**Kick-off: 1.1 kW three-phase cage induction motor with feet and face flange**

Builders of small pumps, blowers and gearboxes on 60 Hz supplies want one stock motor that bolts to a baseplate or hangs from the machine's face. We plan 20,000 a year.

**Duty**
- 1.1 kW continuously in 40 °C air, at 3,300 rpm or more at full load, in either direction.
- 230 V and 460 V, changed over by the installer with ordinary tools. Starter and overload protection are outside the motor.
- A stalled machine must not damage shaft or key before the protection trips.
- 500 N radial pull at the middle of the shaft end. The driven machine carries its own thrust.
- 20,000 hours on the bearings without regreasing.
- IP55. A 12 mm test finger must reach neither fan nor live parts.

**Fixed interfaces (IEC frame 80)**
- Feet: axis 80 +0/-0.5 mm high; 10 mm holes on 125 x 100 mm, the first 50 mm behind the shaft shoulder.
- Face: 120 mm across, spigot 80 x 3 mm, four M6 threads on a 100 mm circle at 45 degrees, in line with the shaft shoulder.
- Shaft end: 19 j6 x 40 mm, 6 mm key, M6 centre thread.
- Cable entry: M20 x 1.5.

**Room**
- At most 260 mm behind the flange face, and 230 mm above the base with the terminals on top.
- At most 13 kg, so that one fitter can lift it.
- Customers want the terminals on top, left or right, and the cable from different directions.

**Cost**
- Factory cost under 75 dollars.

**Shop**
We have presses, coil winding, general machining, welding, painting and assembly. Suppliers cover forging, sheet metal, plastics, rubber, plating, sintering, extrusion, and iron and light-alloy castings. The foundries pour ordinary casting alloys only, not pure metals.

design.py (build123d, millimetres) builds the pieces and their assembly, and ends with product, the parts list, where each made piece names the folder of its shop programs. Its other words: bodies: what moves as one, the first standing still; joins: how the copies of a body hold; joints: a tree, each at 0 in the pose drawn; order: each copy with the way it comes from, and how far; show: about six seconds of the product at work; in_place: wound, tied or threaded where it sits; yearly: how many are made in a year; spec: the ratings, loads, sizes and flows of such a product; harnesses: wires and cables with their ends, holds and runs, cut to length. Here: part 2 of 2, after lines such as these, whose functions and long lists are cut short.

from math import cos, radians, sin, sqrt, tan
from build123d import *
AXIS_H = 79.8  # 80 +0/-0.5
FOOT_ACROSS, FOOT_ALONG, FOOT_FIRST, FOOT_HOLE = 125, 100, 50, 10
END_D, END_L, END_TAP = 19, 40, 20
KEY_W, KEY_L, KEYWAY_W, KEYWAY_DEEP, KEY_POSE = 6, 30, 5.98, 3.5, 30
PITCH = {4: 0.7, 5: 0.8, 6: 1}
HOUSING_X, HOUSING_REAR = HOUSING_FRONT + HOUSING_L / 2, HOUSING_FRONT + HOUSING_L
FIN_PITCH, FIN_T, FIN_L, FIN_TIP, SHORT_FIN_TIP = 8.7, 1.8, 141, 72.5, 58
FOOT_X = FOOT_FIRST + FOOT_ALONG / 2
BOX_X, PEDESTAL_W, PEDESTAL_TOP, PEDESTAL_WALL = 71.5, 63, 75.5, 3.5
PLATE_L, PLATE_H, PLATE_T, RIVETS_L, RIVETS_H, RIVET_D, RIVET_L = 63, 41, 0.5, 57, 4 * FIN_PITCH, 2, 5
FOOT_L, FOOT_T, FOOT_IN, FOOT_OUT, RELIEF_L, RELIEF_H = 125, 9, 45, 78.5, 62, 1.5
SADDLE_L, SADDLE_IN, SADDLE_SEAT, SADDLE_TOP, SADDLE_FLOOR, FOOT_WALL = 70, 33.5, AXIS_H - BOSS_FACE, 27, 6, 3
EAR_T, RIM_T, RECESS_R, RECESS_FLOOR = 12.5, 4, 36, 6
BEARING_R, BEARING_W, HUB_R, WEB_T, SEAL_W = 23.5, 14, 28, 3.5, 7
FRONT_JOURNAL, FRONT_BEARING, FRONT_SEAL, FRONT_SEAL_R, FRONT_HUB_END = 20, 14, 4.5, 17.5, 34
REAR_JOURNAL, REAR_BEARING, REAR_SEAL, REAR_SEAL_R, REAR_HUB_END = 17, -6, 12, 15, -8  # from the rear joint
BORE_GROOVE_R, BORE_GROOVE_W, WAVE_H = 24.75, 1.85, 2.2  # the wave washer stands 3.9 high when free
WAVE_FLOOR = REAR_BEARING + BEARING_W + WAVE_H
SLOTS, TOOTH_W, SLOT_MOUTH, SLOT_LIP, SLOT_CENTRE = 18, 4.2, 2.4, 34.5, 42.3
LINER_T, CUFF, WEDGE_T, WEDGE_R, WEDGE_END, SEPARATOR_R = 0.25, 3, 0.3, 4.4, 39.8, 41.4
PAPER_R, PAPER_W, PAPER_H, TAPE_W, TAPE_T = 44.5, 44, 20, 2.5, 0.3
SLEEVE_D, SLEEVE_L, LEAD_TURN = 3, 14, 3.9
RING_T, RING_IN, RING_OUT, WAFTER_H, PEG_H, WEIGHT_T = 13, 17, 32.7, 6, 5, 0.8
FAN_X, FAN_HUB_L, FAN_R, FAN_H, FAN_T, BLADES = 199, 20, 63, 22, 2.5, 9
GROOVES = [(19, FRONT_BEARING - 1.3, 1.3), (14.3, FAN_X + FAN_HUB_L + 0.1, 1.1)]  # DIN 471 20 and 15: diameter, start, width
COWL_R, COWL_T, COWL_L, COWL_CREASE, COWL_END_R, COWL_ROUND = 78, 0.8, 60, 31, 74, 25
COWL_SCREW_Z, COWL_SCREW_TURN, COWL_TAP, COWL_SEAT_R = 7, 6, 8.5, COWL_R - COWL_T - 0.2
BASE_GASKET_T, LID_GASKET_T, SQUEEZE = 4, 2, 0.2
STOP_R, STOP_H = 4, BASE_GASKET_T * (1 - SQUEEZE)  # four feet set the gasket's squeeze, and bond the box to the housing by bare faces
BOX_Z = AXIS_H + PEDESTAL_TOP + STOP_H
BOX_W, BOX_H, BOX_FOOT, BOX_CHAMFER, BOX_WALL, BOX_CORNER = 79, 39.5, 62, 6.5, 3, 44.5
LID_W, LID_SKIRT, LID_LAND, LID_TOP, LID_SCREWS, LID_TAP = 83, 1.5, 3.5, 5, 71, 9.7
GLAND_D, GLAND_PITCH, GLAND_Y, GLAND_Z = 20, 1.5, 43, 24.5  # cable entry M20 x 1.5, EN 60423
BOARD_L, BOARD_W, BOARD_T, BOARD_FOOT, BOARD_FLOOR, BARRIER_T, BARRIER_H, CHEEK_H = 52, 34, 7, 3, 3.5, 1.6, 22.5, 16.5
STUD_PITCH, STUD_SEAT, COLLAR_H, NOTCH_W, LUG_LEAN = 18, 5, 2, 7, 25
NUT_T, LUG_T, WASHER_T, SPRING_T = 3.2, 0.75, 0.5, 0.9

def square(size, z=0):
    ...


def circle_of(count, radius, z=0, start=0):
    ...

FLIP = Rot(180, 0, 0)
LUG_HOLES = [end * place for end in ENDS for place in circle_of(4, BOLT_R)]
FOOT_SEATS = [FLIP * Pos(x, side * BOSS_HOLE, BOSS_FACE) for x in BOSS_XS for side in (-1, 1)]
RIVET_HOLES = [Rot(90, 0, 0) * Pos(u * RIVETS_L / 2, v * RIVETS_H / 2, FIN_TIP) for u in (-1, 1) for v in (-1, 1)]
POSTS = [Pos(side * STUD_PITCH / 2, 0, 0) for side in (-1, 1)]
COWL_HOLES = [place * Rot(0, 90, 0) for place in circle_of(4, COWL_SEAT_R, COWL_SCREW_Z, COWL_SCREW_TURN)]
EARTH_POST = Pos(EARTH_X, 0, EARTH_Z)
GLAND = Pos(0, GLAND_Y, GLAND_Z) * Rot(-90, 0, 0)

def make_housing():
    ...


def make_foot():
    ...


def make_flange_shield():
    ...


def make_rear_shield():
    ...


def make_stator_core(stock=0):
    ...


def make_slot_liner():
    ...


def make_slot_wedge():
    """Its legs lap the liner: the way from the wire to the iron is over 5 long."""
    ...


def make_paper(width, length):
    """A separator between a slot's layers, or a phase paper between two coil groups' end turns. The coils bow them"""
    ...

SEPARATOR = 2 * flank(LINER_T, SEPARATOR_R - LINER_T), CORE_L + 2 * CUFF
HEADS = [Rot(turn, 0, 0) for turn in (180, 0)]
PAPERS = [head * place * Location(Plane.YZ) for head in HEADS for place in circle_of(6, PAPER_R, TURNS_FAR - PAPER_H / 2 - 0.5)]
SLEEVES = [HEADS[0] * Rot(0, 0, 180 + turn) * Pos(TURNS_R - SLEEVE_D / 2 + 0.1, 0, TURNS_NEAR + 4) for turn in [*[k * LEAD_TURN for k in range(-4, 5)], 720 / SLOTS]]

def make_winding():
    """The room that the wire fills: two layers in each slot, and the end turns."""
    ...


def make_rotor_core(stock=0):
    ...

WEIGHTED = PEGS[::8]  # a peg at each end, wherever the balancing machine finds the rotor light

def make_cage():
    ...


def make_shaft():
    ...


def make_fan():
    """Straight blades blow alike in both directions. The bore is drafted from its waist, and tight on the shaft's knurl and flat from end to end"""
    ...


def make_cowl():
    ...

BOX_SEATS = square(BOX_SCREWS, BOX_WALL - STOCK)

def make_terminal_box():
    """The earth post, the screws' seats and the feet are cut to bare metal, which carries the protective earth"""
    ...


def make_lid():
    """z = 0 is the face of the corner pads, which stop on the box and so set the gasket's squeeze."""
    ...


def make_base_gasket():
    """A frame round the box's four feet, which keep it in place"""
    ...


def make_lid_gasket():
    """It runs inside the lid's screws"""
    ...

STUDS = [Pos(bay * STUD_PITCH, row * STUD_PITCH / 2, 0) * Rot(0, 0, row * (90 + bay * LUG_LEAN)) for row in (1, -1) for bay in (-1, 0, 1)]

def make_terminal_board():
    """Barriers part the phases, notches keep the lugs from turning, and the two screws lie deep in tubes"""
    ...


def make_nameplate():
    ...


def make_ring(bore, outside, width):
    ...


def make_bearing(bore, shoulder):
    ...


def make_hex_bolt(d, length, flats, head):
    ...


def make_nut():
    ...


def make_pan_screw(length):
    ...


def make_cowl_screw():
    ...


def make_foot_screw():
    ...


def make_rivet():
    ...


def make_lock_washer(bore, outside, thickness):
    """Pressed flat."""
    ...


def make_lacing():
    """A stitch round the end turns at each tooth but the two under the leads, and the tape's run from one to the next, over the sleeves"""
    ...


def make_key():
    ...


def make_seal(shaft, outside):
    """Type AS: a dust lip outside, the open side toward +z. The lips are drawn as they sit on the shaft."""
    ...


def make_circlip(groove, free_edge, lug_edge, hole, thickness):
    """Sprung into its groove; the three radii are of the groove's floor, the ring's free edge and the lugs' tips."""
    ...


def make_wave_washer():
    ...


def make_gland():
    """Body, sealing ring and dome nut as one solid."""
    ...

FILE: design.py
def on_axis(x, turn=0):
    """A round piece's place, turned about the axis; its own x points down at turn = 0."""
    return Location((x, 0, AXIS_H), (0, 90, 0)) * Rot(0, 0, turn)


def up(z):
    return Pos(0, 0, z)


HOUSING_AT, BOX_AT = Pos(HOUSING_X, 0, AXIS_H), Pos(BOX_X, 0, BOX_Z)
BOARD_AT, CORE_AT = BOX_AT * up(BOARD_FOOT - STOP_H), on_axis(HOUSING_X)
ROTOR_TURN = 180 + KEY_POSE
# A nut fixes each stud to the board; a second one clamps the lugs on it.
NUT_Z = BOARD_T + COLLAR_H
LUG_Z = NUT_Z + NUT_T
# The leads on each stud for 460 V. For 230 V, leads 7, 8 and 9 go over to 1, 2 and 3, and 5 and 6 join 4
ON_STUD = [[1], [2], [3], [4, 7], [5, 8], [6, 9]]

if __name__ == "__main__":
    liner, wedge, separator, paper, lacing = make_slot_liner(), make_slot_wedge(), make_paper(*SEPARATOR), make_paper(PAPER_W, PAPER_H), make_lacing()
    foot, rivet, sleeve, weight = make_foot(), make_rivet(), make_ring(2, SLEEVE_D, SLEEVE_L), make_ring(4.3, 9, WEIGHT_T)
    bolt, lock_washer, foot_screw, cowl_screw = make_hex_bolt(6, 25, 10, 4), make_lock_washer(6.1, 11.8, 1.6), make_foot_screw(), make_cowl_screw()
    stud, nut, washer, short_screw, long_screw = make_hex_bolt(4, 16, 7, 2.8), make_nut(), make_ring(4.3, 8, WASHER_T), make_pan_screw(12), make_pan_screw(16)
    front_bearing, rear_bearing = make_bearing(FRONT_JOURNAL, 28.6), make_bearing(REAR_JOURNAL, 26.6)
    bolt_seats = [HOUSING_AT * hole * up(EAR_T) for hole in LUG_HOLES] + [HOUSING_AT * seat * up(SADDLE_FLOOR) for seat in FOOT_SEATS]
    terminals, box_seats, lid_seats = BOARD_AT * STUDS, BOX_AT * BOX_SEATS, BOX_AT * square(LID_SCREWS, BOX_H + LID_LAND)
    board_seats, earth_seat = [BOARD_AT * post * up(BOARD_FLOOR + WASHER_T) for post in POSTS], BOX_AT * EARTH_POST * up(WASHER_T)
    stud_seats, spring_washer = [place * up(LUG_Z + len(leads) * LUG_T + WASHER_T) for place, leads in zip(terminals, ON_STUD)], make_lock_washer(4.1, 7.6, SPRING_T)
    assembly = Compound(children=[
        HOUSING_AT * make_housing(),  # Housing-1
        *[Location((FOOT_X, 0, 0), (0, 0, turn)) * foot for turn in (180, 0)],  # Foot
        Pos(FOOT_FIRST, -FOOT_ACROSS / 2, FOOT_T) * make_ring(10.5, 20, 2),  # Foot washer-1
        on_axis(0) * make_flange_shield(),  # Flange shield-1
        on_axis(HOUSING_REAR) * make_rear_shield(),  # Rear shield-1
        *[seat * lock_washer for seat in bolt_seats],  # Lock washer
        *[seat * up(1.6) * bolt for seat in bolt_seats[:8]],  # Shield bolt
        *[seat * up(1.6) * foot_screw for seat in bolt_seats[8:]],  # Foot screw
        CORE_AT * make_stator_core(),  # Stator core-1
        *[CORE_AT * place * liner for place in circle_of(SLOTS, 0)],  # Slot liner
        *[CORE_AT * place * Location(Plane.YZ) * separator for place in circle_of(SLOTS, SEPARATOR_R - LINER_T)],  # Slot separator
        *[CORE_AT * place * wedge for place in circle_of(SLOTS, 0)],  # Slot wedge
        CORE_AT * make_winding(),  # Winding-1
        *[CORE_AT * place * paper for place in PAPERS],  # Phase paper
        *[CORE_AT * place * sleeve for place in SLEEVES],  # Joint sleeve
        *[CORE_AT * head * lacing for head in HEADS],  # Lacing
        on_axis(0, ROTOR_TURN) * make_shaft(),  # Shaft-1
        on_axis(-END_L / 2, ROTOR_TURN) * Location((END_D / 2 - KEYWAY_DEEP, 0, 0), (0, 90, 0)) * make_key(),  # Key-1
        CORE_AT * make_rotor_core(),  # Rotor core-1
        CORE_AT * make_cage(),  # Cage-1
        *[CORE_AT * peg * weight for peg in WEIGHTED],  # Balance washer
        on_axis(FRONT_BEARING) * front_bearing[0],  # Front bearing inner-1
        on_axis(FRONT_BEARING) * front_bearing[1],  # Front bearing outer-1
        on_axis(HOUSING_REAR + REAR_BEARING) * rear_bearing[0],  # Rear bearing inner-1
        on_axis(HOUSING_REAR + REAR_BEARING) * rear_bearing[1],  # Rear bearing outer-1
        on_axis(FRONT_BEARING + BEARING_W) * make_circlip(BORE_GROOVE_R, 21, 18.4, 2.5, 1.75),  # Bore circlip-1
        on_axis(FRONT_BEARING - 1.2) * make_circlip(GROOVES[0][0] / 2, 11.6, 13.5, 2, 1.2),  # Bearing circlip-1
        on_axis(HOUSING_REAR + WAVE_FLOOR - WAVE_H) * make_wave_washer(),  # Wave washer-1
        on_axis(FRONT_SEAL) * make_seal(FRONT_JOURNAL, 2 * FRONT_SEAL_R),  # Front seal-1
        on_axis(HOUSING_REAR + REAR_SEAL + SEAL_W) * FLIP * make_seal(REAR_JOURNAL, 2 * REAR_SEAL_R),  # Rear seal-1
        on_axis(FAN_X, ROTOR_TURN) * make_fan(),  # Fan-1
        on_axis(GROOVES[1][1], ROTOR_TURN) * make_circlip(GROOVES[1][0] / 2, 9, 10.7, 1.7, 1),  # Fan circlip-1
        on_axis(HOUSING_REAR) * make_cowl(),  # Cowl-1
        *[on_axis(HOUSING_REAR) * hole * up(COWL_R - COWL_SEAT_R) * cowl_screw for hole in COWL_HOLES[1:]],  # Cowl screw
        Pos(BOX_X, 0, (AXIS_H + PEDESTAL_TOP + BOX_Z - BASE_GASKET_T) / 2) * make_base_gasket(),  # Base gasket-1
        BOX_AT * make_terminal_box(),  # Terminal box-1
        *[seat * spring_washer for seat in [*box_seats, *board_seats, *stud_seats, earth_seat, *lid_seats]],  # Spring washer
        *[seat * up(SPRING_T) * long_screw for seat in box_seats],  # Box screw
        BOARD_AT * make_terminal_board(),  # Terminal board-1
        *[seat * FLIP * washer for seat in board_seats],  # Board washer
        *[seat * up(SPRING_T) * long_screw for seat in board_seats],  # Board screw
        *[place * up(STUD_SEAT) * FLIP * stud for place in terminals],  # Stud
        *[place * up(NUT_Z) * nut for place in terminals],  # Stud nut
        *[seat * FLIP * washer for seat in stud_seats],  # Terminal washer
        *[seat * up(SPRING_T) * nut for seat in stud_seats],  # Terminal nut
        earth_seat * FLIP * washer,  # Earth washer-1
        earth_seat * up(SPRING_T) * make_pan_screw(10),  # Earth screw-1
        BOX_AT * GLAND * make_gland(),  # Cable gland-1
        BOX_AT * up(BOX_H - LID_GASKET_T * SQUEEZE / 2) * make_lid_gasket(),  # Lid gasket-1
        BOX_AT * up(BOX_H) * make_lid(),  # Lid-1
        *[seat * up(SPRING_T) * short_screw for seat in lid_seats],  # Lid screw
        HOUSING_AT * Rot(90, 0, 0) * up(FIN_TIP) * make_nameplate(),  # Nameplate-1
        *[HOUSING_AT * hole * up(PLATE_T) * rivet for hole in RIVET_HOLES],  # Rivet
    ])


def copies(name, count, first=1):
    return [f"{name}-{n}" for n in range(first, first + count)]


def put(names, way, travel):
    return {"put": names, "from": way, "travel": travel}


def made(name, material, finish, **more):
    return {name: {"folder": name.lower().replace(" ", "_"), "material": material, "finish": finish, **more}}


def bought(name, material, finish, grams, **more):
    return {"bought": name, "material": material, "finish": finish, "grams": grams, **more}


def male(d, pitch, length):
    return [{"male": True, "d": d, "pitch": pitch, "from": [0, 0, 0], "to": [0, 0, -length]}]


# The nine leads as they lie across the window: number, colour, lane under the board (if it needs one), free length
LEADS = [(7, "pink", None, 113), (4, "yellow", None, 54), (8, "red", -14.5, 122), (5, "black", -12, 69), (9, "brown", -9.5, 140),
         (6, "grey", -7, 88), (3, "orange", 8, 86), (2, "white", 12, 70), (1, "blue", None, 55)]
LANE_Z, RISER_Y, LOOP_Y, LOOP_Z, LOOP_ASIDE, BARREL_Z = -7, 26, 33.5, 36, 5, 1.8


def motor_leads():
    """Two lugs on a stud lie back to back. Leads 7, 8 and 9 stand in a loop, which lets them reach the other row."""
    ends, runs, wires = {}, [], []
    for sleeve, (n, colour, lane, length) in zip(SLEEVES, LEADS):
        stud = next(k for k, leads in enumerate(ON_STUD) if n in leads)
        looped, over = n > 6, -1 if n in (4, 5, 6) else 1
        lug, root = Plane(BOARD_AT * STUDS[stud] * up(LUG_Z + LUG_T * (n > 3))), (CORE_AT * sleeve * Pos(SLEEVE_D / 2, 0, -1.5)).position
        bend, far = [lug.from_local_coords(((y - STUD_PITCH / 2) / abs(lug.x_dir.Y), 0, over * BARREL_Z)) for y in (RISER_Y, LOOP_Y)]
        x, low, high = bend.X - LOOP_ASIDE * looped, BOX_Z + LANE_Z, BOX_Z + LOOP_Z
        way = [(root.X, root.Y, low - 5), *[(root.X + 7, lane, low), (x, lane, low)] * bool(lane), (x, bend.Y, low)]
        way += [(x, bend.Y + 4, high), (far.X, far.Y, high), far] if looped else [bend]
        ends[f"coil{n}"] = {"on": "Winding-1", "by": "lead", "at": list(root), "out": ABOVE}
        ends[f"T{n}"] = {"on": f"Stud-{stud + 1}", "by": "ring M4", "at": list(lug.origin), "out": list(lug.x_dir), "row": [0, 0, over]}
        runs.append({"via": [f"coil{n}", length, *map(list, way), f"T{n}"], "dressed": True})
        wires.append([f"T{stud + 1}", f"coil{n}.1", f"T{n}.1", f"AWG20 silicone {colour}", 2])
    return {"name": "Motor leads", "after": "Board screw-2", "ends": ends, "runs": runs, "wires": wires}


GREEN, CAST = "#3a4a38 paint", "aluminium A380"
FRONT, REAR, ABOVE, BELOW, NEAR, FAR = [-1, 0, 0], [1, 0, 0], [0, 0, 1], [0, 0, -1], [0, -1, 0], [0, 1, 0]
BRASS, PAPER = {"material": "brass", "finish": "brass"}, ("aramid paper", "#e8dcc0 plastic")
SMALL_WASHER = "plain washer M4, small series ISO 7092, 4.3 x 8 x 0.5"

product = {
    "name": "Three-phase induction motor, IEC 80 B34, 1.1 kW",
    "yearly": 20000,
    "pieces": {
        **made("Housing", CAST, GREEN),
        **made("Foot", CAST, GREEN),
        **made("Flange shield", CAST, GREEN),
        **made("Rear shield", CAST, GREEN),
        **made("Terminal box", CAST, GREEN),
        **made("Lid", CAST, GREEN),
        **made("Cowl", "steel DC01", GREEN),
        **made("Stator core", "electrical steel M400-50A", "steel"),
        **made("Slot liner", *PAPER),
        **made("Slot separator", *PAPER),
        **made("Slot wedge", *PAPER),
        **made("Phase paper", *PAPER),
        **made("Winding", "copper winding", "copper"),
        **made("Rotor core", "electrical steel M400-50A", "steel"),
        **made("Cage", "aluminium A356", "aluminium", set=True),
        **made("Shaft", "steel C45", "bright steel"),
        **made("Fan", "PP-GF30", "black plastic"),
        **made("Base gasket", "rubber NBR", "black rubber"),
        **made("Lid gasket", "rubber NBR", "black rubber"),
        **made("Terminal board", "bakelite", "black plastic"),
        **made("Nameplate", "aluminium 1050-H14", "aluminium"),
        "Front bearing inner": {"bought": "BEARING 6204"},
        "Front bearing outer": {"bought": "BEARING 6204"},
        "Rear bearing inner": {"bought": "BEARING 6303"},
        "Rear bearing outer": {"bought": "BEARING 6303"},
        "Front seal": bought("rotary shaft seal 20 x 35 x 7, type AS, nbr", "rubber", "black rubber", 10),
        "Rear seal": bought("rotary shaft seal 17 x 30 x 7, type AS, nbr", "rubber", "black rubber", 8),
        "Bore circlip": bought("bore circlip DIN 472 47 x 1.75, groove 49.5 x 1.85", "spring steel", "blackened steel", 6.5, flexible=True),
        "Bearing circlip": bought("shaft circlip DIN 471 20 x 1.2, groove 19 x 1.3", "spring steel", "blackened steel", 1.3, flexible=True),
        "Fan circlip": bought("shaft circlip DIN 471 15 x 1, groove 14.3 x 1.1", "spring steel", "blackened steel", 0.7, flexible=True),
        # The 6303 has the 6204's outside, and takes the same washer.
        "Wave washer": bought("wave spring washer for bearing 6204, 46.6 x 39.2 x 0.6, 90 N", "spring steel", "bright steel", 2.3, flexible=True),
        "Key": bought("parallel key DIN6885 A 6 x 6 x 30, steel C45", "steel C45", "bright steel", 8),
        "Lock washer": bought("spring lock washer M6, DIN 127 B, 6.1 x 11.8 x 1.6", "spring steel", GREEN, 0.9),
        "Spring washer": bought("spring lock washer M4, DIN 127 B, 4.1 x 7.6 x 0.9", "spring steel", "zinc steel", 0.2),
        "Lacing": bought("polyester lacing tape 2.5 x 0.3, class F", "fabric", "white fabric", 1, flexible=True),
        "Joint sleeve": bought("silicone-coated glass sleeving 2 x 0.5, class H", "silicone", "white rubber", 0.1),
        "Balance washer": {"bought": "ISO7089 M4"},
        "Shield bolt": {"bought": "ISO4017 M6x25", "finish": GREEN},
        "Foot screw": {"bought": "ISO4762 M6x18"},
        "Foot washer": {"bought": "ISO7089 M10", "finish": "blackened steel"},
        "Cowl screw": bought("hexagon washer-head screw M5 x 8, cross recess, serrated under the head", "steel", "zinc steel", 3, threads=male(5, PITCH[5], 8)),
        "Box screw": {"bought": "ISO7045 M4x16"},
        "Board screw": {"bought": "ISO7045 M4x16"},
        "Board washer": bought(SMALL_WASHER, "steel", "zinc steel", 0.15),
        "Lid screw": {"bought": "ISO7045 M4x12", "finish": "zinc steel"},
        "Earth screw": {"bought": "ISO7045 M4x10", "finish": "zinc steel"},
        "Earth washer": bought(SMALL_WASHER, "steel", "zinc steel", 0.15),
        "Stud": {"bought": "ISO4017 M4x16", **BRASS},
        "Stud nut": {"bought": "ISO4032 M4", **BRASS},
        "Terminal nut": {"bought": "ISO4032 M4", **BRASS},
        "Terminal washer": bought(SMALL_WASHER, "brass", "brass", 0.15),
        "Cable gland": bought("cable gland M20 x 1.5, cable 7 to 13 mm, nylon, IP68", "pa6", "black plastic", 13, threads=male(GLAND_D, GLAND_PITCH, 8)),
        "Rivet": bought("round-head grooved drive rivet ISO 8746 2 x 5", "stainless steel 304", "bright steel", 0.2),
    },
    "bodies": {"frame": ["Housing-1"],
               "rotor": ["Shaft-1", "Key-1", "Rotor core-1", "Cage-1", *copies("Balance washer", 2),
                         "Front bearing inner-1", "Rear bearing inner-1", "Bearing circlip-1", "Fan-1", "Fan circlip-1"]},
    "joints": [{"name": "shaft", "type": "hinge", "on": "frame", "moves": "rotor", "at": [FRONT_BEARING, 0, AXIS_H], "axis": REAR}],
    "joins": [
        ["Stator core-1", "Housing-1", "press"], ["Rotor core-1", "Shaft-1", "press"],  # housing and rotor core are heated and shrunk on
        ["Cage-1", "Rotor core-1", "overmould"], *[["Cage-1", name, "stake"] for name in copies("Balance washer", 2)],
        *[[name, "Stator core-1", "glue"] for name in copies("Slot liner", SLOTS)],
        *[["Winding-1", name, "glue"] for kind in ("Slot liner", "Slot separator", "Slot wedge") for name in copies(kind, SLOTS)],
        *[["Winding-1", name, "glue"] for name in copies("Phase paper", len(PAPERS)) + copies("Joint sleeve", len(SLEEVES)) + copies("Lacing", 2)],
        ["Front bearing inner-1", "Shaft-1", "press"], ["Rear bearing inner-1", "Shaft-1", "press"], ["Key-1", "Shaft-1", "press"], ["Fan-1", "Shaft-1", "press"],
        ["Front seal-1", "Flange shield-1", "press"], ["Rear seal-1", "Rear shield-1", "press"],
        ["Bore circlip-1", "Flange shield-1", "snap"], ["Bearing circlip-1", "Shaft-1", "snap"], ["Fan circlip-1", "Shaft-1", "snap"],
        *[[name, "Housing-1", "press"] for name in copies("Rivet", 4)],
        ["Lid gasket-1", "Lid-1", "glue"], ["Foot washer-1", "Foot-1", "rests"],
    ],
    "order": [
        {"put": ["Housing-1"]},
        # The coils are wound on formers and drawn in through the slots' mouths, a layer before the separators and one after
        {"group": "stator", "steps": [{"put": ["Stator core-1"]}, put(copies("Slot liner", SLOTS), REAR, 100), put(copies("Slot separator", SLOTS), REAR, 100),
                                      {"put": ["Winding-1"], "in_place": "wound"}, put(copies("Slot wedge", SLOTS), REAR, 125),
                                      put(copies("Phase paper", 6), FRONT, 25), put(copies("Phase paper", 6, 7), REAR, 25),
                                      put(copies("Joint sleeve", len(SLEEVES)), FRONT, 20), {"put": copies("Lacing", 2), "in_place": "tied"}]},
        put(["@stator"], FRONT, 150),
        put(copies("Foot", 2), BELOW, 25), put(copies("Lock washer", 4, 9), BELOW, 20), put(copies("Foot screw", 4), BELOW, 35),
        {"group": "flange", "steps": [{"put": ["Flange shield-1"]}, put(["Front bearing inner-1", "Front bearing outer-1"], REAR, 25), put(["Bore circlip-1"], REAR, 10)]},
        # Core and cage are ground, shrunk on the shaft, and balanced with it. The cage is cast in the core, not slid in
        {"group": "rotor", "steps": [{"put": ["Rotor core-1"]}, put(["Cage-1"], REAR, 130), put(["Shaft-1"], FRONT, 190),
                                     put(["Balance washer-1"], FRONT, 10), put(["Balance washer-2"], REAR, 10), put(["@flange"], FRONT, 80),
                                     put(["Bearing circlip-1"], FRONT, 60), put(["Rear bearing inner-1", "Rear bearing outer-1"], REAR, 60)]},
        put(["@rotor"], FRONT, 210),
        {"group": "rear", "steps": [{"put": ["Rear shield-1"]}, put(["Wave washer-1"], FRONT, 25)]}, put(["@rear"], REAR, 60),  # grease keeps the washer in its pocket
        put(copies("Lock washer", 4), FRONT, 20), put(copies("Shield bolt", 4), FRONT, 40),
        put(copies("Lock washer", 4, 5), REAR, 20), put(copies("Shield bolt", 4, 5), REAR, 40),
        put(["Front seal-1"], FRONT, 55), put(["Rear seal-1"], REAR, 40),  # over fitting sleeves, which guard the lips
        put(["Fan-1"], REAR, 30), put(["Fan circlip-1"], REAR, 10), put(["Cowl-1"], REAR, 55),
        *[put([name], list(Plane(on_axis(0) * hole).z_dir), 15) for name, hole in zip(copies("Cowl screw", 3), COWL_HOLES[1:])],
        put(["Key-1"], [0, -sin(radians(KEY_POSE)), cos(radians(KEY_POSE))], 10),
        put(["Base gasket-1"], ABOVE, 10), put(["Terminal box-1"], ABOVE, 10), put(copies("Spring washer", 4), ABOVE, 40), put(copies("Box screw", 4), ABOVE, 55),
        {"group": "board", "steps": [{"put": ["Terminal board-1"]}, put(copies("Stud", 6), BELOW, 25), put(copies("Stud nut", 6), ABOVE, 15)]},
        put(["@board"], ABOVE, 45), put(copies("Board washer", 2), ABOVE, 30), put(copies("Spring washer", 2, 5), ABOVE, 30), put(copies("Board screw", 2), ABOVE, 40),
        put(copies("Terminal washer", 6), ABOVE, 15), put(copies("Spring washer", 6, 7), ABOVE, 15), put(copies("Terminal nut", 6), ABOVE, 15),
        put(["Earth washer-1"], ABOVE, 30), put(["Spring washer-13"], ABOVE, 30), put(["Earth screw-1"], ABOVE, 40), put(["Cable gland-1"], FAR, 12),
        {"group": "lid", "steps": [{"put": ["Lid-1"]}, put(["Lid gasket-1"], BELOW, 10)]},
        put(["@lid"], ABOVE, 10), put(copies("Spring washer", 4, 14), ABOVE, 5), put(copies("Lid screw", 4), ABOVE, 15),
        put(["Nameplate-1"], NEAR, 10), put(copies("Rivet", 4), NEAR, 10), put(["Foot washer-1"], ABOVE, 5),
    ],
    "harnesses": [motor_leads()],  # the leads come with the winding and are drawn up as the stator goes in; only their rings go on so late
    "spec": {"volts": 460, "watts": 1330, "ip": 55, "grams": 11700,
             "mates": [["Flange shield-1", "IEC 80 B14 motor"], ["Foot-1", "IEC 80 feet"], ["Shaft-1", "keyed shaft 19"]],
             "loads": [{"joint": "shaft", "newton_metres": 13}, {"on": "Shaft-1", "newtons": 500, "way": BELOW, "at": [-END_L / 2, 0, AXIS_H]}]},
    "show": [{"move": {"shaft": 360}, "seconds": 2}, {"move": {"shaft": 2520}, "seconds": 4, "steady": True}],
}
